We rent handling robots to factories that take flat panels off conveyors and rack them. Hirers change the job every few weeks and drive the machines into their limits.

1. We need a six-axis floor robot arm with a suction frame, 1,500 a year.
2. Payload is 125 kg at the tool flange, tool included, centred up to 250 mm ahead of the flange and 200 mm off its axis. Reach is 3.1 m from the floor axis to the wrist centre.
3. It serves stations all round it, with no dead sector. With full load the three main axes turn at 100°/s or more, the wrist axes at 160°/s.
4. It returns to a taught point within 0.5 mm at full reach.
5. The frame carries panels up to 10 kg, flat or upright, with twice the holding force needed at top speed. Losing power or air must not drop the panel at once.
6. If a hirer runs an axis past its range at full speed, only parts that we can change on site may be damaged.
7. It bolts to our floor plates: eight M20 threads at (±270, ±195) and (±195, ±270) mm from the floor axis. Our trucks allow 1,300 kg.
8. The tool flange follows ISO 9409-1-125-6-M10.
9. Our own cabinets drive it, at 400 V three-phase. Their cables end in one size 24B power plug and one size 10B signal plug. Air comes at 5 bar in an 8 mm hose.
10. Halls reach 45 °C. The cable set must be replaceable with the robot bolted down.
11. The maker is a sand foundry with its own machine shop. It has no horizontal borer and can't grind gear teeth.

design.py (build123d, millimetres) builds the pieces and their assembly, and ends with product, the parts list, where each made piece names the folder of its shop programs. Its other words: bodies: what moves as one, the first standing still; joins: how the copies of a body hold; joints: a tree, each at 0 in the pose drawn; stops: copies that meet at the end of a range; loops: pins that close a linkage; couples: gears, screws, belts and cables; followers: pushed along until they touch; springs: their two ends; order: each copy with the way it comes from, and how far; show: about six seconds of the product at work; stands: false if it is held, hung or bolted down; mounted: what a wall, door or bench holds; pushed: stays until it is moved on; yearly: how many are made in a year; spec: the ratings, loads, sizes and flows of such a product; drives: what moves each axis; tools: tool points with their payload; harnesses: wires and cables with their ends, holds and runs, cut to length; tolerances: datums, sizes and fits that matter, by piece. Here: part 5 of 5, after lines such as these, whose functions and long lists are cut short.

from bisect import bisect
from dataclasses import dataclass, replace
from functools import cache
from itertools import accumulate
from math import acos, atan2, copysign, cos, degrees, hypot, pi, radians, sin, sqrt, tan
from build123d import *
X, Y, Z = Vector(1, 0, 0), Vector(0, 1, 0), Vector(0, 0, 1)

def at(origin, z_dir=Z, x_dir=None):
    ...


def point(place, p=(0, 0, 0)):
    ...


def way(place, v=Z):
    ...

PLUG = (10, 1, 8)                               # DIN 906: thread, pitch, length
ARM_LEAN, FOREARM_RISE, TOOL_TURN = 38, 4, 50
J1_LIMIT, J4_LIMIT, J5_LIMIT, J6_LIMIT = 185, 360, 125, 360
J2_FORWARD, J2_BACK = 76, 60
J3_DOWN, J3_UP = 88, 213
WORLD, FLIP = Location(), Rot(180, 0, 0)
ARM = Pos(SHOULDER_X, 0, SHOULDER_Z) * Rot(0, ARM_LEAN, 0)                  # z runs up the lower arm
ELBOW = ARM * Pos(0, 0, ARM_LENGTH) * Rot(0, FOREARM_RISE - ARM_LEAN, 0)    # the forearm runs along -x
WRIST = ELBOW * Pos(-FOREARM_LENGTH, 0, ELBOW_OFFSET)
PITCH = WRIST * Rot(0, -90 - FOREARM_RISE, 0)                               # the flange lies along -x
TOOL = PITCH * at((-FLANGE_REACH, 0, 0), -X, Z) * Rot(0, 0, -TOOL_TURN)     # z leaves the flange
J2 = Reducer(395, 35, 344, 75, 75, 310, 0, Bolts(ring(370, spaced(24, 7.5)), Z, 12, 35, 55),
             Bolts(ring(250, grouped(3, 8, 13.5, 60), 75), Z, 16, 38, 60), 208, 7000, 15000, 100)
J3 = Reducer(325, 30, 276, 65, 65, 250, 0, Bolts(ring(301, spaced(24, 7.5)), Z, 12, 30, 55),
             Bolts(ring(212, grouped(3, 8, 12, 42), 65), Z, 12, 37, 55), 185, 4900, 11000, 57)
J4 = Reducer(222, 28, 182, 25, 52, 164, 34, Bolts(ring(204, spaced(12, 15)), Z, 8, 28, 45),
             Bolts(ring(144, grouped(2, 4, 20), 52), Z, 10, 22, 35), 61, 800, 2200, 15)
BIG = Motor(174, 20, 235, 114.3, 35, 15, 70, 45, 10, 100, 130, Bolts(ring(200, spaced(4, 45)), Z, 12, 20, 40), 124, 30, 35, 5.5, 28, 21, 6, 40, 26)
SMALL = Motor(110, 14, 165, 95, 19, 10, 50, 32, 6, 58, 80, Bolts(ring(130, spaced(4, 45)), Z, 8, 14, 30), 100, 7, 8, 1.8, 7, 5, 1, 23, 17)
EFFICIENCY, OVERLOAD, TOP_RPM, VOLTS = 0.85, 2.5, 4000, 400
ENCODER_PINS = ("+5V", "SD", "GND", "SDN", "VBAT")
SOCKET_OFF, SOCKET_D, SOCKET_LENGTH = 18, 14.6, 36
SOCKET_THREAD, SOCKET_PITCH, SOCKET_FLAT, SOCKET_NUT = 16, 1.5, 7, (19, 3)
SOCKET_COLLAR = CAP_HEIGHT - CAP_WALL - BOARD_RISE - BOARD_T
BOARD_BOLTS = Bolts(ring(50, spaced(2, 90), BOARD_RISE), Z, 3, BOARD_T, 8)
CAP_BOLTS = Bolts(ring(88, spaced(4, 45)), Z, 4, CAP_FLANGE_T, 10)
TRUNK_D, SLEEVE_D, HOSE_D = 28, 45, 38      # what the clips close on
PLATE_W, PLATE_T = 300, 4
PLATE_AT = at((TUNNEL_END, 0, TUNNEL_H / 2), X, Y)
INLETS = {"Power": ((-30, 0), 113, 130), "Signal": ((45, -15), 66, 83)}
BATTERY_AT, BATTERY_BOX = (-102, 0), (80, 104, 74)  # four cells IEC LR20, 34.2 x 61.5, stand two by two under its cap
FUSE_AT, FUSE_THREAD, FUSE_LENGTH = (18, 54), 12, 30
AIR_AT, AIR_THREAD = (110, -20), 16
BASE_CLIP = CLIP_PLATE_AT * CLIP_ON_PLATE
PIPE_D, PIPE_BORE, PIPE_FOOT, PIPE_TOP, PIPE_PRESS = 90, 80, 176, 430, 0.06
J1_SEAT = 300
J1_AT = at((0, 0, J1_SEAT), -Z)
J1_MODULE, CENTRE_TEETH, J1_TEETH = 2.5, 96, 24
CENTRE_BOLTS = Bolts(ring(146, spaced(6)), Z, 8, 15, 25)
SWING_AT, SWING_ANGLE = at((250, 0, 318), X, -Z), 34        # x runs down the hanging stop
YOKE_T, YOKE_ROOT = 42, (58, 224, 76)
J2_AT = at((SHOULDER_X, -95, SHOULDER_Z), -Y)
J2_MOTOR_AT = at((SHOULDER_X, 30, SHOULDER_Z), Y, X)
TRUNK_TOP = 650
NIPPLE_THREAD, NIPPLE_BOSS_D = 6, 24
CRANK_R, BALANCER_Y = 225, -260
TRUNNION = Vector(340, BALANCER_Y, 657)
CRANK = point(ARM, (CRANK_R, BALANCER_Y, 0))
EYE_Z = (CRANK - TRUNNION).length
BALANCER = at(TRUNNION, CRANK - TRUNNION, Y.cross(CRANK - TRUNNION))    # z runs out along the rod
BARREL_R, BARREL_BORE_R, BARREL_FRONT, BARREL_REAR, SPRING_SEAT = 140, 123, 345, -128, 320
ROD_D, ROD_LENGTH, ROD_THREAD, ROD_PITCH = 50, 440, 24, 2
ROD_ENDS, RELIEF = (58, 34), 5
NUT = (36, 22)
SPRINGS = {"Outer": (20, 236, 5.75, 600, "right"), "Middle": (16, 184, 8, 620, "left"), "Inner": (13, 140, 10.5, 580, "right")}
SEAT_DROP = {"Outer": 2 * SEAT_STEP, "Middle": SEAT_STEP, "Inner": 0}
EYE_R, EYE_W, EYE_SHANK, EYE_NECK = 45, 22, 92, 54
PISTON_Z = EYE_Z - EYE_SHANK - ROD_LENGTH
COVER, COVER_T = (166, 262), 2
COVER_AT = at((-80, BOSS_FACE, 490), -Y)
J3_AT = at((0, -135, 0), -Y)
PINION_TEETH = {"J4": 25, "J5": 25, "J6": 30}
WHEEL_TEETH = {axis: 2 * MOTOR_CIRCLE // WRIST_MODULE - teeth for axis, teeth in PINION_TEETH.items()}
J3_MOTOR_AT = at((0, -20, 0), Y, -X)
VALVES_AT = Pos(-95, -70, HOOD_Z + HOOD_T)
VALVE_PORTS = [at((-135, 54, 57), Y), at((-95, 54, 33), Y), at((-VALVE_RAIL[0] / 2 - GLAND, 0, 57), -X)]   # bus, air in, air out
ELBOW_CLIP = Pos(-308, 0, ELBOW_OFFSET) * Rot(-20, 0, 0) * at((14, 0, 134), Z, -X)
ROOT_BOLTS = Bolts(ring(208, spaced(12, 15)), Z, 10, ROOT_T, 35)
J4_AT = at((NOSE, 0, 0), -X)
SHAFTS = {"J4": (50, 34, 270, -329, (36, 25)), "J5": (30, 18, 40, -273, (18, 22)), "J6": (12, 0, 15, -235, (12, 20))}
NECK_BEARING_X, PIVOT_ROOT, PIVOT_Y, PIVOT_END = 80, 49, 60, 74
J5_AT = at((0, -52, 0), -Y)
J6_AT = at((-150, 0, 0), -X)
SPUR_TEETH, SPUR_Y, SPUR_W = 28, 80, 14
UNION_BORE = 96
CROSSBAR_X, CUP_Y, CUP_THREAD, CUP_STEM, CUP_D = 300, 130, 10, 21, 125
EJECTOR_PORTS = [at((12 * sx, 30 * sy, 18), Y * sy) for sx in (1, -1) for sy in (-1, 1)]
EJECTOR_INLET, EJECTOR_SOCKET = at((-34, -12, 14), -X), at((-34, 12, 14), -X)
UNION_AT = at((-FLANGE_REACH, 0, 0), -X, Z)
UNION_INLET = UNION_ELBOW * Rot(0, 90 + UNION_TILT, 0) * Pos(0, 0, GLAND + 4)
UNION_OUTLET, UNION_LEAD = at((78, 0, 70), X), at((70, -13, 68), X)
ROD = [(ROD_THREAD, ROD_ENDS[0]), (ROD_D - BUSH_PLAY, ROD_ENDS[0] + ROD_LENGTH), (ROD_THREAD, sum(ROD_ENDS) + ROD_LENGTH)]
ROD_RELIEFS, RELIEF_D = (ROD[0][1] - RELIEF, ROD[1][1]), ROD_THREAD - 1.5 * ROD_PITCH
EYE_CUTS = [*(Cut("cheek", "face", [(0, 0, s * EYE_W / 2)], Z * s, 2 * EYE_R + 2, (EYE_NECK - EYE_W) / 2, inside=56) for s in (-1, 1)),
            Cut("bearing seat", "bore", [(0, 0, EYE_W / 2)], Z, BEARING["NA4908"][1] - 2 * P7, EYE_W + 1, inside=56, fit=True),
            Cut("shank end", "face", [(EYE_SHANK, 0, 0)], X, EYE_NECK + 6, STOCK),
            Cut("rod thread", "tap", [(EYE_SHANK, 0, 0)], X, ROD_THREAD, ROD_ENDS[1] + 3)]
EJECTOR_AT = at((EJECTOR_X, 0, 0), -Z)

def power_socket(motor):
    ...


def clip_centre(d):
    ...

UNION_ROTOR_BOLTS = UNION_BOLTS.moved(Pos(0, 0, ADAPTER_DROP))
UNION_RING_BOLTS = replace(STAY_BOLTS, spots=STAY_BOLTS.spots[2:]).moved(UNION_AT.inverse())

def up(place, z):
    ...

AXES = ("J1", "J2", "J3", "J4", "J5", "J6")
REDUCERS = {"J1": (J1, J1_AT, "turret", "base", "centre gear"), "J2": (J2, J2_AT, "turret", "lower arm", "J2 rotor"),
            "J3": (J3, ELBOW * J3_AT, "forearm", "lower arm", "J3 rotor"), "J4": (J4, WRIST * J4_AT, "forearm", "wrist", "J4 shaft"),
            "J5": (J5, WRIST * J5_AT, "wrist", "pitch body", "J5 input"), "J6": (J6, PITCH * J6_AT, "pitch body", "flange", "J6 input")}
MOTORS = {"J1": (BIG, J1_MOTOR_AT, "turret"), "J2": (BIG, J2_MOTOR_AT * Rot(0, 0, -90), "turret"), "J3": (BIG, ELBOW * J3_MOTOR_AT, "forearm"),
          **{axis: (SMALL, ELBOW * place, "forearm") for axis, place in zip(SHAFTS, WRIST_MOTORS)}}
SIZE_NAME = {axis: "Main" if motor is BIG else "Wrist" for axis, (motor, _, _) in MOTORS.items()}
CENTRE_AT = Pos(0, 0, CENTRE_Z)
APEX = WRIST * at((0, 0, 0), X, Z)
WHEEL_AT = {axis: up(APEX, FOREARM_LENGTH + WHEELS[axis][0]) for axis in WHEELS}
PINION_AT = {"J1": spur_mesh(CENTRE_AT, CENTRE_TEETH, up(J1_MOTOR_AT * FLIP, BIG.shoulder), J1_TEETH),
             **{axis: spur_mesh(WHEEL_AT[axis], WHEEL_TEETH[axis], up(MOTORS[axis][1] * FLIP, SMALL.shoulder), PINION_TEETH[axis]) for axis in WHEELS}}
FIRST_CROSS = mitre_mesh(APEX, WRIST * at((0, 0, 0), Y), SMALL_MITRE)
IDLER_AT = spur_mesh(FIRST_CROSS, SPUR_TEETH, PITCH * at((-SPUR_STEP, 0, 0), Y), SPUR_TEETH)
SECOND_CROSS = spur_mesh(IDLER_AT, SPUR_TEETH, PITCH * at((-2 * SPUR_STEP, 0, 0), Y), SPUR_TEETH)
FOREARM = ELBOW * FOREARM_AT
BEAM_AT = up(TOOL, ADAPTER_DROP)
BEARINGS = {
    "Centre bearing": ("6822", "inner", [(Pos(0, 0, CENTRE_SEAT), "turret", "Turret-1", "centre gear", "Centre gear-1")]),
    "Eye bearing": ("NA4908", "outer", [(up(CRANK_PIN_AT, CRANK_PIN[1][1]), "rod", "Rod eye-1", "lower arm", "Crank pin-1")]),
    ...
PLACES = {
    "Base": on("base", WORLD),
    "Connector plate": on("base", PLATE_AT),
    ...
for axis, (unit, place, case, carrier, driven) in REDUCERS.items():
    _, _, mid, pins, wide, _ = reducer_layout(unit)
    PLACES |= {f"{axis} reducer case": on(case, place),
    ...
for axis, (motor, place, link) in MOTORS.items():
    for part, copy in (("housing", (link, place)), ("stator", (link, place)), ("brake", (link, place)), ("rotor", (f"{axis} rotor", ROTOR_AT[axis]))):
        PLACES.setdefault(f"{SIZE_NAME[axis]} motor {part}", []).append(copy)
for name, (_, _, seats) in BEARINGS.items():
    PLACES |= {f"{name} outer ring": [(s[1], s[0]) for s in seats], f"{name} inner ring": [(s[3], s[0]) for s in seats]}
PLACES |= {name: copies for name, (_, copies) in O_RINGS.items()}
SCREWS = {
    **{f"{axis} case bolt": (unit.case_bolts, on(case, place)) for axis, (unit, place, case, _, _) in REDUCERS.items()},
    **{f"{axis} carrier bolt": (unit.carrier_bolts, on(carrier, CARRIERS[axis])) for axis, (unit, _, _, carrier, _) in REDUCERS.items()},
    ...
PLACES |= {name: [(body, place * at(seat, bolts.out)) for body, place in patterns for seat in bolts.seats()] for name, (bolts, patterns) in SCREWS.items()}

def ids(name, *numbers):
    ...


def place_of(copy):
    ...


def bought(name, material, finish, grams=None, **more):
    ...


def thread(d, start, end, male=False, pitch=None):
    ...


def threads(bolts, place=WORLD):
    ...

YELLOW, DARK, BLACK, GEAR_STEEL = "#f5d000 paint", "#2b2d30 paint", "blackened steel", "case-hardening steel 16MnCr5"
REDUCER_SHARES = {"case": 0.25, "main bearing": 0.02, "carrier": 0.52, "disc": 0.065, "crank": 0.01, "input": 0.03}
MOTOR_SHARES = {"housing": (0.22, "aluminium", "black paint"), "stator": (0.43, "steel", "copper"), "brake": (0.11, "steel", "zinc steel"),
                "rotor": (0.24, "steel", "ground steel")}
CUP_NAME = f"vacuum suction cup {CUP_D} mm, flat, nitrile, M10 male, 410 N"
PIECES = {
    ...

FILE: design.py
    "Rod nut": bought(f"lock nut M{ROD_THREAD} x {ROD_PITCH}, class 10", "steel", "zinc steel", threads=[thread(ROD_THREAD, (0, 0, 0), (0, 0, NUT[1]))]),
    "J1 end washer": bought("shaft end washer 11 x 44 x 4", "steel", BLACK),
    "Pinion end washer": bought("shaft end washer 6.6 x 28 x 3", "steel", BLACK),
    "Encoder magnet": bought("diametric disc magnet 6 x 3", "neodymium", "nickel", 0.6),
    "Encoder socket": bought("circular connector M12 A, 5 pins for a board, rear panel mount M16 x 1.5 with seal, shell on a leg, 60 V 4 A", "brass", "nickel", 18,
                             threads=[thread(SOCKET_THREAD, (0, 0, SOCKET_COLLAR), (0, 0, SOCKET_LENGTH - 10), True, SOCKET_PITCH)]),
    "Socket nut": bought("panel nut M16 x 1.5", "brass", "nickel", threads=[thread(SOCKET_THREAD, (0, 0, 0), (0, 0, SOCKET_NUT[1]), pitch=SOCKET_PITCH)]),
    "Trunk clip": bought(f"cable retaining clamp DIN 3016-1, {TRUNK_D} x 15, rubber-lined, M6", "steel", "zinc steel", 28),
    "Sleeve clip": bought(f"cable retaining clamp DIN 3016-1, {SLEEVE_D} x 15, rubber-lined, M6", "steel", "zinc steel", 32),
    "Hose clip": bought(f"conduit P-clip {HOSE_D} mm, band 15 wide, rubber-lined steel, M6", "steel", "black rubber", 28),
    "Grease nipple": bought("grease nipple M6, DIN 71412 A", "steel", "zinc steel", threads=[thread(NIPPLE_THREAD, (0, 0, 0), (0, 0, -5), True)]),
    "Grease plug": bought("taper screw plug DIN906 M10x1, steel, hexagon socket 5", "mild steel S235", BLACK, 3.9,
                          threads=[thread(PLUG[0], (0, 0, 0), (0, 0, -PLUG[2]), True, PLUG[1])]),
    "Valve terminal": bought("valve terminal with CAN node, a sensor input, a switched output and five 5/2 solenoid valves, 24 V 8 W",
                             "aluminium", "#9a9aa8 paint", 2600),
    **{f"Union {part}": bought(f"through-bore rotary union for air, bore {UNION_BORE}, one passage, 10 bar, with slip ring 4 x 2 A",
                               "aluminium", "aluminium", grams, threads=threads(bolts))
       for part, grams, bolts in (("rotor", 620, UNION_ROTOR_BOLTS), ("ring", 680, UNION_RING_BOLTS))},
    "Ejector": bought("compact vacuum ejector, 60 l/min, with four ports, normally open suction valve, non-return valve, and on the cups' side of that "
                      "a blow-off valve and a vacuum switch, 24 V 3 W", "aluminium", "aluminium", 260),
    "Cup stem": bought(CUP_NAME, "brass", "nickel", 45, threads=[thread(CUP_THREAD, (0, 0, 0), (0, 0, -CUP_STEM), True)]),
    "Suction cup": bought(CUP_NAME, "nitrile rubber", "black rubber", 65),
}
PIECES["Balancer rod"]["threads"] = [thread(ROD_THREAD, (0, 0, 0), (0, 0, ROD_RELIEFS[0]), True),
                                     thread(ROD_THREAD, (0, 0, ROD_RELIEFS[1] + RELIEF), (0, 0, ROD[-1][1]), True)]
PIECES["Rod eye"]["threads"] = [thread(ROD_THREAD, (EYE_SHANK, 0, 0), (EYE_SHANK - EYE_CUTS[-1].depth, 0, 0))]
for axis, (unit, *_) in REDUCERS.items():
    label = (f"{'hollow ' * bool(unit.bore)}cycloidal reducer {unit.flange_d}, {unit.ratio} to 1, {unit.torque} N m, "
             f"sealed, with angular-contact main bearings for a tilting moment of {unit.moment} N m")
    PIECES |= {f"{axis} reducer {part}": bought(label, "hardened steel", BLACK if part in ("case", "carrier") else "ground steel", 1000 * unit.kg * share)
               for part, share in REDUCER_SHARES.items()}
    PIECES[f"{axis} reducer carrier"]["threads"] = threads(unit.carrier_bolts)
PIECES["J1 reducer input"]["threads"] = threads(CENTRE_BOLTS, J1_AT.inverse() * CENTRE_AT)
for size, motor in (("Main", BIG), ("Wrist", SMALL)):
    label = (f"AC servo motor {motor.square} mm, {VOLTS} V, {motor.kw} kW, {motor.torque} N m and {motor.amps} A at stall, {TOP_RPM} rpm at most, "
             f"with spring-applied brake {motor.brake} N m 90 V, grease-tight at its shaft (lip seal)")
    PIECES |= {f"{size} motor {part}": bought(label, material, finish, 1000 * motor.kg * share) for part, (share, material, finish) in MOTOR_SHARES.items()}
    PIECES[f"{size} motor housing"]["threads"] = [t for bolts in (BOARD_BOLTS, CAP_BOLTS) for t in threads(bolts, Pos(0, 0, motor.length))]
    PIECES[f"{size} motor rotor"]["threads"] = [thread(motor.end_thread, (0, 0, -motor.shaft), (0, 0, 22 - motor.shaft))]

BODIES = {"base": []}
for name, copies in PLACES.items():
    for copy, (body, _) in zip(ids(name), copies):
        BODIES.setdefault(body, []).append(copy)

PRESSED = [("Cable pipe-1", "Base-1"), ("Pipe seal-1", "Turret-1"), ("Guide bush-1", "Balancer barrel-1"),
           *((bush, "Balancer barrel-1") for bush in ids("Trunnion bush")), *((f"{axis} wheel-1", f"{axis} shaft-1") for axis in SHAFTS),
           ("Pipe liner-1", "Cable pipe-1"), ("Swing pin-1", "Turret-1"), ("Nose seal-1", "Forearm-1"), ("Root seal-1", "Forearm-1"),
           ("Wheel seal-1", "J4 wheel-1"), ("Tube seal-1", "J5 shaft-1"), ("Pivot seal-1", "Pitch body-1"), ("Seal sleeve-1", "Wrist housing-1"),
           *zip(ids("Steady O-ring"), ids("Steady bush")), *((o_ring, "J5 shaft-1") for o_ring in ids("Steady O-ring")),
           *zip(ids("End cap seal"), ("J5 reducer carrier-1", "J6 reducer carrier-1")),
           ("J5 driving mitre gear-1", "J5 shaft-1"), ("J5 driven mitre gear-1", "J5 reducer input-1"),
           *zip(ids("J6 mitre gear"), ("J6 shaft-1", *ids("Cross shaft"), "J6 reducer input-1")), *zip(ids("Cross gear"), ids("Cross shaft")),
           ("Idler pin-1", "Pitch body-1"), ("Idler bearing-1", "Idler gear-1"), ("Dowel-1", "Pitch body-1"), ("Dowel-2", "Pitch body-1"),
           ("Dowel-3", "Tool flange-1")]
PAD_SEATS = [*ids("Stop block"), *["Turret-1"] * 2, *["Wrist housing-1"] * 2, *["Elbow stop-1"] * 2]
JOINS = [*([a, b, "press"] for a, b in PRESSED),
         # The rear bearing slides on to the J6 shaft, and is bonded to it with retaining compound
         *([f"{name} {fast} ring-{k}", holder, "glue" if holder == "J6 shaft-1" else "press"] for name, (_, fast, seats) in BEARINGS.items()
           for k, holder in enumerate((seat[2 if fast == "outer" else 4] for seat in seats), 1)),
         *([pad, holder, "glue"] for pad, holder in zip(ids("Stop buffer") + ids("Elbow buffer"), PAD_SEATS)),
         *([magnet, rotor, "glue"] for magnet, rotor in zip(ids("Encoder magnet"), ids("Main motor rotor") + ids("Wrist motor rotor"))),
         *([socket, board, "solder"] for socket, board in zip(ids("Encoder socket"), ids("Encoder board")))]


def hinge(name, parent, body, place, axis=Z, **more):
    return {"name": name, "type": "hinge", "on": parent, "moves": body, "at": place.position, "axis": way(place, axis), **more}


def spindle(body, parent, place):
    return hinge(body, parent, body, place)


def rod_line(lean):
    return point(ARM * Rot(0, lean - ARM_LEAN, 0), (CRANK_R, BALANCER_Y, 0)) - TRUNNION


def over_j2(value):
    values = [value(rod_line(lean)) for lean in range(-J2_FORWARD, J2_BACK + 1)]
    return [round(min(values)) - 1, round(max(values)) + 1]


ELBOW_BEND, WRIST_BEND = FOREARM_RISE - ARM_LEAN, -90 - FOREARM_RISE
# The ranges are the controller's. J1, J2, J3 and J5 have padded stops beyond them, which are renewed after a crash at speed
JOINTS = [
    hinge("J1", "base", "turret", Pos(0, 0, J1_SEAT), range=[-J1_LIMIT, J1_LIMIT]),
    hinge("J2", "turret", "lower arm", J2_AT, range=[ARM_LEAN - J2_BACK, ARM_LEAN + J2_FORWARD]),
    hinge("J3", "lower arm", "forearm", ELBOW * J3_AT, -Z, range=[-J3_DOWN - ELBOW_BEND, J3_UP - ELBOW_BEND]),
    hinge("J4", "forearm", "wrist", WRIST * J4_AT, -Z, range=[-J4_LIMIT, J4_LIMIT]),
    hinge("J5", "wrist", "pitch body", WRIST * J5_AT, -Z, range=[-J5_LIMIT - WRIST_BEND, J5_LIMIT - WRIST_BEND]),
    hinge("J6", "pitch body", "flange", PITCH * J6_AT, range=[-J6_LIMIT, J6_LIMIT]),
    hinge("swing stop", "turret", "swing stop", up(SWING_AT, YOKE_T / 2), range=[-SWING_ANGLE, SWING_ANGLE], holds_by="load"),
    hinge("trunnion", "turret", "balancer", BALANCER, Y, range=over_j2(lambda line: way(BALANCER).get_signed_angle(line, Y))),
    {"name": "rod", "type": "slide", "on": "balancer", "moves": "rod", "at": point(BALANCER, (0, 0, SPRING_SEAT)), "axis": way(BALANCER),
     "range": over_j2(lambda line: line.length - EYE_Z)},
    *(spindle(f"{axis} rotor", link, place) for axis, (_, place, link) in MOTORS.items()),
    spindle("centre gear", "turret", CENTRE_AT),
    spindle("J4 shaft", "forearm", WHEEL_AT["J4"]),
    spindle("J5 shaft", "forearm", WHEEL_AT["J5"]),     # its bearings sit in the J4 wheel and the wrist housing
    spindle("J6 shaft", "forearm", WHEEL_AT["J6"]),
    spindle("J5 input", "wrist", WRIST * J5_AT),
    spindle("first cross shaft", "pitch body", up(FIRST_CROSS, PIVOT_Y)),   # on the J5 axis; its bearings sit in the wrist housing
    spindle("idler", "pitch body", up(IDLER_AT, SPUR_Y)),
    spindle("second cross shaft", "pitch body", up(SECOND_CROSS, PIVOT_Y)),
    spindle("J6 input", "pitch body", PITCH * J6_AT),
]


def gearing(follows, drive, ratio, *between, **more):
    return {"follows": follows, "drive": drive, "ratio": ratio, "between": list(between), **more}


def reduction(axis, sense):
    unit, _, case, _, driven = REDUCERS[axis]
    return gearing(driven, axis, sense * unit.ratio, f"{axis} reducer input-1", f"{axis} reducer carrier-1", unit=True)


J1_STEP, WRIST_STEP = CENTRE_TEETH / J1_TEETH, {axis: WHEEL_TEETH[axis] / PINION_TEETH[axis] for axis in SHAFTS}
COUPLES = [
    *(reduction(axis, sense) for axis, sense in zip(AXES, (-1, -1, -1, 1, -1, 1))),
    gearing("J1 rotor", "centre gear", -J1_STEP, "J1 pinion-1", "Centre gear-1"),
    gearing("J5 shaft", "J5 input", -1, "J5 driving mitre gear-1", "J5 driven mitre gear-1"),
    gearing("second cross shaft", "J6 input", -1, "J6 mitre gear-3", "J6 mitre gear-4"),
    gearing("idler", "second cross shaft", -1, "Idler gear-1", "Cross gear-2"),
    gearing("first cross shaft", "idler", -1, "Cross gear-1", "Idler gear-1"),
    gearing("J6 shaft", "first cross shaft", -1, "J6 mitre gear-1", "J6 mitre gear-2"),
    *(gearing(f"{axis} rotor", f"{axis} shaft", -WRIST_STEP[axis], f"{axis} pinion-1", f"{axis} wheel-1") for axis in SHAFTS),
]


def motor_copy(axis, part):
    return f"{SIZE_NAME[axis]} motor {part}-{AXES.index(axis) % 3 + 1}"


def drive(axis, first_stage, speed, **more):
    unit = REDUCERS[axis][0]
    rated = min(round(MOTORS[axis][0].torque * first_stage * unit.ratio * EFFICIENCY), unit.torque)
    return {"joint": axis, "by": [motor_copy(axis, "stator"), motor_copy(axis, "rotor")], "rated": rated, "peak": round(OVERLOAD * rated),
            "speed": speed, "brake": True, **more}

# At full stretch weight and payload ask 8900 N m of J2; the balancer leaves its drive 4600 N m at most, near 30 degrees forward
# The rated torques are those at stall; at top speed the motors give them only for the seconds of a move
# The J5 motor turns with J4; the J6 motor turns with J5 and also with J4
DRIVES = [drive("J1", J1_STEP, 130), drive("J2", 1, 115), drive("J3", 1, 125), drive("J4", WRIST_STEP["J4"], 180),
          drive("J5", WRIST_STEP["J5"], 180, **{"with": "J4"}), drive("J6", WRIST_STEP["J6"], 260, **{"with": "J5"})]


# ---------------------------------------------------------------- order of assembly

def put(what, side=None, travel=60):
    """A step: a group, a copy, a list of copies, or all copies of a piece."""
    copies = ids(what) if isinstance(what, str) and what in PLACES else [what] if isinstance(what, str) else what
    return {"put": copies, **({"from": side, "travel": travel} if side is not None else {})}


def seat(name, *numbers, travel=60, side=Z):
    """The steps that bring copies in along their own axes."""
    sides = {}
    for copy in ids(name, *numbers):
        sides.setdefault(tuple(round(v, 6) + 0 for v in way(place_of(copy), side)), []).append(copy)
    return [put(copies, direction, travel) for direction, copies in sides.items()]


def bolt(name, *patterns):
    bolts, places = SCREWS[name]
    count = len(bolts.spots)
    return seat(name, *((p - 1) * count + k + 1 for p in patterns or range(1, len(places) + 1) for k in range(count)), travel=bolts.length + 2)


def led(copy, *moves):
    """A step whose moves, from the copy's place outward, are in its own frame."""
    return {"put": [copy], "path": [way(place_of(copy), move) for move in moves]}


def group(name, *steps):
    return {"group": name, "steps": list(steps)}


def bearing(name, number=1):
    return [f"{name} {part} ring-{number}" for part in ("outer", "inner")]


def fit_reducer(axis, travel, *gear):
    front = way(REDUCERS[axis][1])
    unit = [copy for part in REDUCER_SHARES for copy in ids(f"{axis} reducer {part}")]
    return [group(f"{axis} reducer", put(unit), put(f"{axis} case O-ring", -front, 120), *gear), put(f"@{axis} reducer", front, travel),
            *bolt(f"{axis} case bolt")]


def fit_motor(axis):
    k, back, size = AXES.index(axis) + 1, way(MOTORS[axis][1]), SIZE_NAME[axis]
    washer = "J1 end washer-1" if axis == "J1" else f"Pinion end washer-{k - 3}"
    pinion = [put(f"{axis} pinion", -back, 70), put(washer, -back), *bolt(f"{axis} pinion screw")] if axis in PINION_AT else []
    return [group(f"{axis} encoder", put(f"Encoder board-{k}"), put(f"Encoder socket-{k}", back)),
            group(f"{axis} cap", put(f"Encoder cap-{k}"), put(f"Cap O-ring-{k}", -back)),
            group(f"{axis} motor", put([motor_copy(axis, part) for part in MOTOR_SHARES]), put(f"Encoder magnet-{k}", back), put(f"@{axis} encoder", back),
                  *bolt("Board screw", k), put(f"@{axis} cap", back), *bolt("Cap screw", k), put(f"Socket nut-{k}", back), *pinion),
            put(motor_copy(axis, "O-ring"), back), put(f"@{axis} motor", back, 400), *bolt(f"{size} motor bolt", (k - 1) % 3 + 1)]


def fit_cross_shaft(k):
    return [group(f"cross shaft {k}", put(f"Cross shaft-{k}"), put(bearing("Cross bearing", 2 * k - 1), -Y), put(bearing("Cross bearing", 2 * k), Y),
                  put(f"Shim ring-{k + 1}", -Y), *seat("Mitre key", k, travel=20), *seat("Cross key", k, travel=20), put(f"J6 mitre gear-{k + 1}", -Y)),
            put(f"@cross shaft {k}", Y, 120), put(f"Circlip-{k}", Y)]


REAR, OUT = way(APEX), way(BALANCER)
# No press force passes through a bearing: the J5 and J6 inputs stand on an anvil for their mitre gears, and other gears are shrunk on warm
ORDER = [
    group("connector plate", put("Connector plate"), put("Power socket", X), put("Signal socket", X), *bolt("Power socket screw"),
          *bolt("Signal socket screw"), put("Battery box", X), *bolt("Battery box screw"), put("Air inlet", X), put("Air inlet nut", -X),
          put("Fuse holder", X), put("Fuse holder nut", -X), put("Earth washer", -X), *bolt("Earth screw"), put("Earth nut", X)),
    group("turret", put("Turret"), put("Pipe seal", -Z, 130),
          *fit_reducer("J1", 190, put("Centre gear", Z), *bolt("Centre gear screw"), put(bearing("Centre bearing"), Z)),
          *seat("Stop buffer", 3, 4, travel=20), put("Swing stop", X), put("Swing pin", X, 90)),
    group("base", put("Base"), put("Stop pin", Z, 100), *seat("Pin set screw", travel=35), put("Cable pipe", Z), put("Pipe liner", Z, 290),
          put("Base O-ring", Z, 260), put("@turret", Z, 260), *bolt("J1 carrier bolt")),
    put("@base"), *seat("Grease nipple", 1, 2), *seat("Grease plug", 1), *seat("Trunk clip", 2), *seat("Sleeve clip", 1, 2), *bolt("Clip screw", 2, 3, 4),
    *fit_reducer("J2", 100), *seat("Stop block"), *bolt("Stop bolt"), *seat("Stop buffer", 1, 2, travel=20),
    group("lower arm", put("Lower arm"), put("J2 hub O-ring", Y), put("J3 hub O-ring", Y), *seat("Grease plug", 2, 3)),
    put("@lower arm", -Y, 70), *bolt("J2 carrier bolt"), *fit_motor("J1"), *fit_motor("J2"),
    group("balancer", put("Balancer barrel"), put("Guide bush", OUT, 80), *seat("Trunnion bush", side=-Z),
          *(put(f"{name} spring", -OUT, 480) for name in SPRINGS),
          put("Balancer rod", OUT, 500), put("Spring plate", -OUT, 160), put("Rod nut", -OUT, 120), put("Balancer lid", -OUT), *bolt("Lid screw"),
          put("Rod eye", OUT), *seat("Eye set screw", travel=18), put(bearing("Eye bearing"), -Y), *seat("Grease nipple", 9)),
    put("@balancer", Vector(1, 0, 0.6).normalized(), 700), *seat("Trunnion pin", travel=90, side=-Z), *bolt("Trunnion screw"), *seat("Grease nipple", 3, 4),
    put("Crank pin", -Y, 85), *bolt("Crank bolt"), *seat("Lid cover"), *bolt("Lid cover screw"), *seat("Sleeve clip", 3), *bolt("Clip screw", 5),
    group("forearm", put("Forearm"), put("Nose seal", -REAR, 80), *fit_reducer("J4", 100), *seat("Grease nipple", 10), *seat("Grease plug", 5),
          *seat("Hose support"), *bolt("Support screw"), *seat("Hose clip"), *bolt("Hose clip screw")),
    group("J4 shaft", put("J4 shaft"), put("J4 shoulder ring", REAR, 80), put(bearing("J4 shaft bearing"), REAR, 80), *seat("J4 front key"), *seat("J4 rear key")),
    group("J5 shaft", put("J5 shaft"), put("J5 shoulder ring-1", -REAR, 170), put(bearing("J5 front bearing", 2), -REAR, 170), put("Shaft spacer", -REAR, 150),
          put("Bearing spacer", -REAR, 150), put(bearing("J5 front bearing", 1), -REAR, 90), put("Gear spacer", -REAR), *seat("J5 front key"),
          put("J5 driving mitre gear", -REAR), put("Support ring", -REAR)),
    *(group(f"steady {k}", put(f"Steady bush-{k}"), put(f"Steady O-ring-{k}", REAR)) for k in (1, 2)),
    # The steady bushes are pushed to their depths with a tube
    group("drive line", put("@forearm"), put("@J4 shaft", REAR, 1200), put("Root circlip", REAR), put("Root seal", REAR), put("J4 wheel", REAR),
          put("@J5 shaft", -REAR, 1450), put("J5 shoulder ring-2", REAR), put(bearing("J5 rear bearing"), REAR), put("Wheel seal", REAR), *seat("J5 rear key"),
          put("J5 wheel", REAR), put("@steady 1", REAR, 1000), put("J6 shaft", REAR, 1500), put("@steady 2", REAR, 540), put("Tube seal", REAR),
          put("J6 circlip-2", REAR), *seat("J6 rear key"), put("J6 wheel", REAR), put("Shim ring-4", REAR), put(bearing("J6 rear bearing"), REAR),
          put("J6 circlip-1", -REAR), put(bearing("J6 front bearing"), -REAR), put("Shim ring-1", -REAR), led("J6 front key-1", Z * 3, X * -50),
          put("J6 mitre gear-1", -REAR)),
    group("elbow", put("Elbow casing"), *fit_reducer("J3", 120), *seat("Elbow stop"), *bolt("Elbow stop bolt"),
          *seat("Elbow buffer", travel=20), *seat("Grease nipple", 5, 6), *seat("Grease plug", 4), *seat("Sleeve clip", 4), *bolt("Clip screw", 6),
          put("Forearm O-ring", -REAR), put("@drive line", -REAR, 140),
          *({"put": [copy], "path": [REAR * -60, way(FOREARM, spot)]} for copy, spot in zip(ids("Forearm bolt"), ROOT_BOLTS.spots))),
    put("@elbow", Y, 300), *bolt("J3 carrier bolt"), *(step for axis in AXES[2:] for step in fit_motor(axis)),
    group("wrist", put("Wrist housing"), put("Seal sleeve", Y), put("Neck O-ring", REAR), *seat("Grease nipple", 7), *seat("Grease plug", 6),
          *seat("Stop buffer", 5, 6)),
    put("@wrist", -REAR, 220),
    *({"put": [copy], "path": [REAR * -40, way(WRIST * J4_AT, (*tuple(spot)[:2], 0)) * 2]} for copy, spot in zip(ids("J4 carrier bolt"), J4.carrier_bolts.spots)),
    *fit_cross_shaft(1), *fit_reducer("J5", 60, put("J5 driven mitre gear", Y), *seat("End cap seal", 1)),
    group("pitch body", put("Pitch body"), put(bearing("Pivot bearing"), -Y, 200), put("Pivot seal", -Y, 200), put("Idler pin", Y), put(ids("Dowel", 1, 2), -Y),
          *seat("Grease plug", 7)),
    put("@pitch body", Y, 240), put("Side plate", -Y), *bolt("J5 carrier bolt"), *bolt("Side plate bolt"), *fit_cross_shaft(2), put("Cross gear", Y),
    group("idler", put("Idler gear"), put("Idler bearing", Y)), put("Thrust washer-1", Y), put("@idler", Y), put("Thrust washer-2", Y),
    put("Gear cover", Y), *bolt("Gear cover screw"), *seat("Grease nipple", 8),
    *fit_reducer("J6", 60, put("J6 mitre gear-4", Z), *seat("End cap seal", 2)),
    group("tool flange", put("Tool flange"), put("Dowel-3", -Z)), put("@tool flange", -Z), *bolt("J6 carrier bolt"),
    # The robot's harness is fed in from the base's rear, laid and plugged here, while the tunnel is open and the hood is off
    group("clip plate", put("Clip plate"), *seat("Trunk clip", 1), *bolt("Clip screw", 1)), put("@clip plate", X, 320), *bolt("Clip plate screw"),
    put("@connector plate", X), *bolt("Plate screw"), *seat("Base cover", travel=30), *bolt("Base cover screw"),
    *seat("Cable clamp"), *bolt("Clamp screw"), *seat("Arm cover"), *bolt("Cover screw"),
    *seat("Motor hood", travel=220), *bolt("Hood screw"), *bolt("Skirt screw"), *seat("Valve terminal"), *bolt("Valve screw"),
    put("Gripper adapter", -Z), *bolt("Tool bolt"), put(["Union rotor-1", "Union ring-1"], -Z, 80), put("Torque stay", Y), *bolt("Stay screw"),
    group("frame", put("Gripper beam"), put("Gripper crossbar", -Z), *bolt("Crossbar screw"),
          put("Ejector", Z), *bolt("Ejector screw"), *(put([f"Cup stem-{k}", f"Suction cup-{k}"], -Z) for k in range(1, 5))),
    put("@frame", -Z, 100), *bolt("Beam bolt"), *bolt("Union screw"),
]


# ================================================================ wiring
# The controller's cabinet holds the amplifiers with their overload trips, the contactors and the two-channel stop circuit,
# which cuts motors and brakes.
#   400 V three-phase, six amplifiers, power socket: J1 to J3 21 A each (53 A peak) on 6 mm2 and 40 A contacts,
#     J4 to J6 5 A each (13 A peak) on 1 mm2 and 16 A contacts; PTFE wires, which bear that all in one bundle at 45 C
#   90 V DC, six brake outputs, power socket: 0.4 A each, on two wires to the motor's plug
#   5 V and six RS-485 inputs of the axis card, signal socket: 0.05 A for each encoder board
#     each encoder cable's screen is earthed at the connector plate's second stud, and through the plug's shell and the board at the motor
#   6 V, the battery box and its 0.5 A fuse, spliced into the six encoder cables: the boards' turn counters while the 5 V is off
#   24 V and the CAN bus of the I/O card, signal socket: 0.5 A for the valve terminal, which works the ejector's valves and reads its switch
#   air at 5 bar, the inlet: valve terminal, rotary union, ejector, cups
# J1 twists 550 mm of the trunk by 336 degrees a metre. So the motors have loose single wires, which bear 545, and no cable is over 5.7 mm (350)

def plug(copy, kind, place, exit=None, **more):
    """An end whose mouth is its place; exit makes it an angled plug."""
    return {"on": copy, "by": kind, "at": place.position, "out": way(place), **({"exit": exit} if exit else {}), **more}


def clip_hold(name, number, d):
    place = PLACES[name][number - 1][1]
    return {"by": f"{name}-{number}", "at": point(place, clip_centre(d)), "along": way(place, Y)}


def breakout(place, spot, along):
    return {"at": point(place, spot), "along": way(place, along).normalized()}


def lead(place, *spots):
    return [point(place, spot) for spot in spots]


def inside_plate(spot, depth):
    return PLATE_AT * at((*spot[:2], -depth), -Z)


def motor_plugs(axis, power_exit, encoder_exit):
    motor, place, _ = MOTORS[axis]
    k = AXES.index(axis)
    return {f"{axis} power": plug(f"{SIZE_NAME[axis]} motor housing-{k % 3 + 1}", f"M{motor.plug} 6", place * power_socket(motor), power_exit,
                                  keyed=f"coding ring {k + 1}"),
            f"{axis} encoder": plug(f"Encoder socket-{k + 1}", "M12 5", up(PLACES["Encoder socket"][k][1], SOCKET_LENGTH), encoder_exit, keyed="its length")}


def cable(kind, d, start, end, cores, first_pin=1):
    return {"kind": kind, "d": d, "from": start, "to": end,
            "cores": [[net, str(first_pin + k), str(k + 1), colour, amps] for k, (net, colour, amps) in enumerate(cores)]}


def motor_wires(axis):
    """Pins 1 to 12 of the power socket are its 40 A contacts."""
    k, motor = AXES.index(axis), MOTORS[axis][0]
    phases = [(f"{axis} U", 1, "brown", motor.amps), (f"{axis} V", 2, "black", motor.amps), (f"{axis} W", 6, "grey", motor.amps), ("PE", 3, "green-yellow", 0)]
    brake = [(f"{axis} brake+", 4, "red", 0.4), (f"{axis} brake-", 5, "white", 0.4)]
    return [[net, f"power.{first + n}", f"{axis} power.{pin}", f"{size} mm2 {colour} PTFE 600 V", amps]
            for first, size, wires in ((4 * k + 1, motor.mm2, phases), (2 * k + 25, 0.5, brake)) for n, (net, pin, colour, amps) in enumerate(wires)]


def encoder_cores(axis):
    return [(pin if pin in SPLICED else f"{axis} {pin}", colour, 0.05) for pin, colour in zip(ENCODER_PINS, M12_COLOURS)]


def encoder_cable(axis):
    """SD and SDN are the twisted pair. The screen is crimped all round into the plug's metal shell, which screws on to the socket's."""
    kind, d = SIGNAL_CABLE
    return cable(f"{kind}, screen on the shell of its M12 plug", d, f"{axis} strip", f"{axis} encoder", encoder_cores(axis))


def encoder_tails(axis):
    """Behind the signal socket an encoder's cable is stripped: two cores go to the battery's splices, three to the socket, the drain to earth."""
    pins = iter(range(3 * AXES.index(axis) + 1, 19))
    return [[net, f"{axis} strip.{k}", f"{net} splice.1" if net in SPLICED else f"signal.{next(pins)}", f"{SIGNAL_MM2} mm2 {colour}", amps]
            for k, (net, colour, amps) in enumerate([*encoder_cores(axis), DRAIN_WIRE], 1)]


def ejector_cable(start, end):
    return cable("4x0.25 robot cable", 4.4, start, end, EJECTOR_CORES)


def hose(d, start, end):
    return {"kind": "PU hose", "d": d, "from": start, "to": end}


SIGNAL_MM2 = 0.25
SIGNAL_CABLE, DRAIN_WIRE = (f"5x{SIGNAL_MM2} screened torsion robot cable with a twisted data pair", 5.7), ("FE", "green", 0)
M12_COLOURS = ("brown", "white", "blue", "black", "grey")
SPLICED = ("VBAT", "GND", "FE")
# M12 A-coded, CiA 303-1
VALVE_CORES = list(zip(("FE", "+24V", "0V", "CAN H", "CAN L"), ("grey", "red", "black", "white", "blue"), (0, 0.5, 0.5, 0.05, 0.05)))
# M8, IEC 60947-5-2
EJECTOR_CORES = [("+24V", "brown", 0.03), ("RELEASE", "white", 0.1), ("0V", "blue", 0.13), ("GRIPPED", "black", 0.03)]
VALVES, SUCKER = ELBOW * VALVES_AT, BEAM_AT * EJECTOR_AT
ROBOT_HARNESS = {
    "name": "Robot harness",
    "after": "Clip plate screw-2",
    "ends": {
        "power": plug("Connector plate-1", "heavy-duty 37", inside_plate(INLETS["Power"][0], 7), drawn="Power socket-1", amps=40),
        "signal": plug("Connector plate-1", "heavy-duty 42", inside_plate(INLETS["Signal"][0], 7), drawn="Signal socket-1", amps=10),
        **{f"{axis} strip": {"by": "strip", **breakout(WORLD, (325 - 10 * k, -20, 67), X)} for k, axis in enumerate(AXES)},
        **{f"{net} splice": {"by": "splice", **breakout(WORLD, (420, y, 42), X)} for net, y in zip(SPLICED, (-44, -30, -16))},
        "battery": plug("Battery box-1", "spade 4.8", inside_plate(BATTERY_AT, 5), row=Z, pitch=9),
        "fuse": plug("Fuse holder-1", "spade 4.8", inside_plate(FUSE_AT, FUSE_LENGTH - PLATE_T), row=Y, pitch=8),
        "air": plug("Air inlet-1", "fitting", inside_plate(AIR_AT, 16)),
        **{name: {"on": stud, "by": "ring M6", "at": place_of(stud).position, "out": out, "row": -X}
           for name, stud, out in zip(("earth", "screens"), ids("Earth screw"), (-Y, Z))},
        **motor_plugs("J1", None, -Y), **motor_plugs("J2", X, X), **motor_plugs("J3", way(ELBOW), way(ELBOW)),
        **motor_plugs("J4", None, Y), **motor_plugs("J5", Y, Y), **motor_plugs("J6", Y, Y),
        "valve bus": plug("Valve terminal-1", "M12 5", VALVES * VALVE_PORTS[0], keyed="its length", after="Valve screw-4"),
        "valve air": plug("Valve terminal-1", "fitting", VALVES * VALVE_PORTS[1], after="Valve screw-4"),
    },
    "holds": {
        "signal fork": breakout(WORLD, (345, -20, 67), X),
        "base fork": breakout(BASE_CLIP, clip_centre(TRUNK_D) + Y * 35, Y),
        "base": clip_hold("Trunk clip", 1, TRUNK_D),
        "turret": clip_hold("Trunk clip", 2, TRUNK_D),
        "turret fork": breakout(WORLD, (0, 0, TRUNK_TOP + 30), Z),
        **{f"clip {k}": clip_hold("Sleeve clip", k, SLEEVE_D) for k in range(1, 5)},
        **{f"strap {k}": {"by": f"Cable clamp-{k}", "after": f"Cable clamp-{k}", **breakout(place, Z * SLEEVE_D / 2, X)}
           for k, (_, place) in enumerate(PLACES["Cable clamp"], 1)},
        "arm cover": {"by": "Arm cover-1", "after": "Arm cover-1", **breakout(ARM, COVER_AT.position + Vector(0, SLEEVE_D / 2 + 0.5, COVER[1] / 2), Z)},
        "valve fork": breakout(ELBOW * ELBOW_CLIP, clip_centre(SLEEVE_D) - Y * 35, Y),
        "elbow fork": breakout(ELBOW, (-215, 235, 280), (1, 0.2, -0.3)),
    },
    "runs": [
        {"via": ["power", 305, (345, -85, 110), "base fork"], "cover": "sleeve"},
        ["signal", 162, "signal fork"],
        ["signal fork", *(step for axis in AXES for step in (20 if axis == "J1" else 10, f"{axis} strip")), 60, "base fork"],
        *([f"{net} splice", 86, "signal fork"] for net in SPLICED),
        ["battery", 200, "signal fork"], ["fuse", 160, "signal fork"], ["screens", 205, "signal fork"],
        ["air", 320, (340, 110, 110), "base fork"],
        ["earth", 335, (440, 70, 123), "base fork"],
        {"via": ["base fork", 35, "base", 740, (110, 0, 68), (30, 0, 100), (0, 0, 190), (0, 0, PIPE_TOP), "turret", 30, "turret fork"], "cover": "braid"},
        {"via": ["turret fork", 300, (15, 22, 740), (60, 70, 765), (105, 135, 720), "J1 power"], "cover": "sleeve"},
        ["turret fork", 180, (0, 20, 725), (14, 75, 738), "J1 encoder"],
        {"via": ["turret fork", 412, (-20, 50, 755), (-110, 170, 785), (-200, 225, 783), "J2 power"], "cover": "sleeve"},
        ["turret fork", 540, (-30, 45, 745), (-120, 180, 740), (-190, 320, 695), "J2 encoder"],
        {"via": ["turret fork", 500, (35, 0, 770), (130, 0, 805), (228, 0, 750), "clip 1", 450, (275, -10, 480), (292, -80, 400), (250, -185, 394),
                 "clip 2", 352, (70, -360, 410), "clip 3",
                 830, (-199, -335, 476), (-272, -310, 480), (-340, -300, 506), (-378, -298, 592), (-366, -292, 689), (-315, -270, 786),
                 "strap 1", 365, "arm cover", 205, "strap 2"], "cover": "grey conduit 34"},
        {"via": ["strap 2", 925, (245, -305, 1448), (322, -325, 1512), (295, -330, 1600), (211, -318, 1678), (130, -280, 1761), "strap 3"],
         "cover": "grey conduit 29"},
        {"via": ["strap 3", 182, "clip 4", 35, "valve fork"], "cover": "grey conduit 34"},
        ["valve fork", 315, *lead(ELBOW, (-315, 150, 360), (-260, 165, 410), (-230, 90, 425)), "valve bus"],
        ["valve fork", 400, *lead(ELBOW, (-305, 165, 345), (-240, 180, 385), (-190, 100, 400)), "valve air"],
        {"via": ["valve fork", 230, *lead(ELBOW, (-305, 175, 320)), "elbow fork"], "cover": "grey sleeve"},
        {"via": ["elbow fork", 340, *lead(ELBOW, (-130, 235, 205), (-108, 180, 110)), "J3 power"], "cover": "sleeve"},
        ["elbow fork", 395, *lead(ELBOW, (-90, 275, 220), (-20, 288, 110)), "J3 encoder"],
        {"via": ["elbow fork", 620, *lead(ELBOW, (-80, 260, 295), (40, 200, 315), (55, 60, 325), (15, -40, 343)), "J4 power"], "cover": "sleeve"},
        ["elbow fork", 500, *lead(ELBOW, (-80, 250, 285), (15, 200, 298), (30, 80, 300)), "J4 encoder"],
        {"via": ["elbow fork", 175, *lead(ELBOW, (-120, 225, 270)), "J5 power"], "cover": "sleeve"},
        ["elbow fork", 360, *lead(ELBOW, (-70, 250, 262), (20, 195, 270)), "J5 encoder"],
        {"via": ["elbow fork", 280, *lead(ELBOW, (-125, 250, 225), (-95, 210, 170)), "J6 power"], "cover": "sleeve"},
        ["elbow fork", 410, *lead(ELBOW, (-70, 250, 215), (20, 180, 168)), "J6 encoder"],
    ],
    "wires": [["PE", "power.37", "earth.1", "4 mm2 green-yellow"], ["CELLS", "battery.1", "fuse.1", "AWG22 red", 0.05],
              ["VBAT", "fuse.2", "VBAT splice.1", "AWG22 red", 0.05], ["GND", "battery.2", "GND splice.1", "AWG22 black", 0.05],
              ["GND", "signal.19", "GND splice.1", "AWG20 black", 0.3], ["FE", "FE splice.1", "screens.1", "1.5 mm2 green"],
              *(wire for axis in AXES for wire in motor_wires(axis) + encoder_tails(axis))],
    "cables": [*(encoder_cable(axis) for axis in AXES), cable(*SIGNAL_CABLE, "signal", "valve bus", VALVE_CORES, 31), hose(8, "air", "valve air")],
}
# The glands at its two ends take the conduit, the hose and the ejector's cable
TOOL_HOSE = {
    "name": "Tool hose",
    "ends": {"valve": plug("Valve terminal-1", "fitting", VALVES * VALVE_PORTS[2]), "union": plug("Union ring-1", "fitting", PITCH * UNION_AT * UNION_INLET)},
    "holds": {f"clip {k}": clip_hold("Hose clip", k, HOSE_D) for k in (1, 2)},
    "runs": [{"via": ["valve", 465, *lead(ELBOW, (-393, -50, 480), (-472, -20, 530), (-549, 0, 515), (-597, 0, 450)),
                      "clip 1", 700, *lead(ELBOW, (-860, 0, 330), (-1150, 0, 338)),
                      "clip 2", 1590, *lead(ELBOW, (-1440, 30, 580), (-1630, 70, 635), (-1855, 120, 610), (-2005, 160, 480), (-2015, 175, 290),
                                            (-1940, 150, 120)),
                      "union"], "cover": "conduit 29"}],
    "cables": [hose(12, "valve", "union"), ejector_cable("valve", "union")],
}
FEED_HOSE = {
    "name": "Feed hose",
    "ends": {"union": plug("Union rotor-1", "fitting", TOOL * UNION_OUTLET), "ejector": plug("Ejector-1", "fitting", SUCKER * EJECTOR_INLET)},
    "runs": [["union", 92, "ejector"]],
    "cables": [hose(6, "union", "ejector")],
}
EJECTOR_LEAD = {
    "name": "Ejector lead",
    "ends": {"union": plug("Union rotor-1", "lead", TOOL * UNION_LEAD), "ejector": plug("Ejector-1", "M8 4", SUCKER * EJECTOR_SOCKET)},
    "runs": [["union", 68, "ejector"]],
    "cables": [ejector_cable("union", "ejector")],
}
CUP_HOSES = [{"name": f"Cup hose {k}",
              "ends": {"ejector": plug("Ejector-1", "fitting", SUCKER * port), "cup": plug(f"Cup stem-{k}", "fitting", up(stem, -CUP_STEM) * FLIP)},
              "runs": [["ejector", length, point(SUCKER * port, Z * 40), point(stem, Z * -(CUP_STEM + 45)), "cup"]], "cables": [hose(6, "ejector", "cup")]}
             for k, (port, (_, stem), length) in enumerate(zip(EJECTOR_PORTS, PLACES["Cup stem"], (225, 225, 605, 605)), 1)]
HARNESSES = [ROBOT_HARNESS, TOOL_HOSE, FEED_HOSE, EJECTOR_LEAD, *CUP_HOSES]


def in_line(unit, seat, motor):
    """A reducer's pilot and its motor's: at worst the input lies 0.07 off the motor's shaft, whose fits have 0.075 of radial play."""
    pilot, spigot = ({"at": point(place, Z * -5), "d": d, "size": "H7"} for place, d in ((seat, unit.pilot_d), (motor, BIG.spigot_d)))
    return {"general": "ISO 2768-mK", "datums": [point(seat, X * (unit.pilot_d / 2 + 3)), pilot["at"]], "features": [pilot, {**spigot, "position": 0.02}]}


product = {
    "name": "Six-axis industrial robot arm, 125 kg, long reach, with suction frame",
    "yearly": 1500,
    "pieces": PIECES,
    "bodies": BODIES,
    "joins": JOINS,
    "joints": JOINTS,
    "loops": [{"between": ["rod", "lower arm"], "at": CRANK, "axis": Y}],
    "couples": COUPLES,
    "followers": [{"joint": "swing stop", "between": ["Swing stop-1", "Stop pin-1"], "pushed": True}],
    "stops": [{"joint": "swing stop", "at": s * SWING_ANGLE, "between": ["Swing stop-1", pad]} for s, pad in zip((1, -1), ids("Stop buffer", 3, 4))],
    "springs": [{"copy": f"{name} spring-1", "from": ["balancer", point(BALANCER, Z * (SPRING_SEAT - drop))], "to": ["rod", point(BALANCER, Z * (PISTON_Z - drop))]}
                for name, drop in SEAT_DROP.items()],
    "drives": DRIVES,
    "tools": [{"on": "Tool flange-1", "at": TOOL.position, "payload_kg": 125}],
    "harnesses": HARNESSES,
    "order": ORDER,
    "tolerances": {"Turret": in_line(J2, J2_AT, J2_MOTOR_AT), "Elbow casing": in_line(J3, J3_AT, J3_MOTOR_AT)},
    "show": [{"move": {"J2": 48, "J3": 14, "J5": 34, "J6": 40}, "seconds": 1.4},
             {"move": {"J1": -25, "J2": 20, "J3": 15, "J5": 5}, "seconds": 1},
             {"move": {"J1": -80, "J2": 72, "J3": 58, "J4": 90, "J5": 140, "J6": -50}, "seconds": 2},
             {"move": dict.fromkeys(AXES, 0), "seconds": 1.8}],
    "stands": False,
    "mounted": ["Base-1"],
    "spec": {"grams": 1130000, "volts": VOLTS, "watts": 3000, "ambient": 45, "mates": [["Tool flange-1", "PCD 125"]]},
}
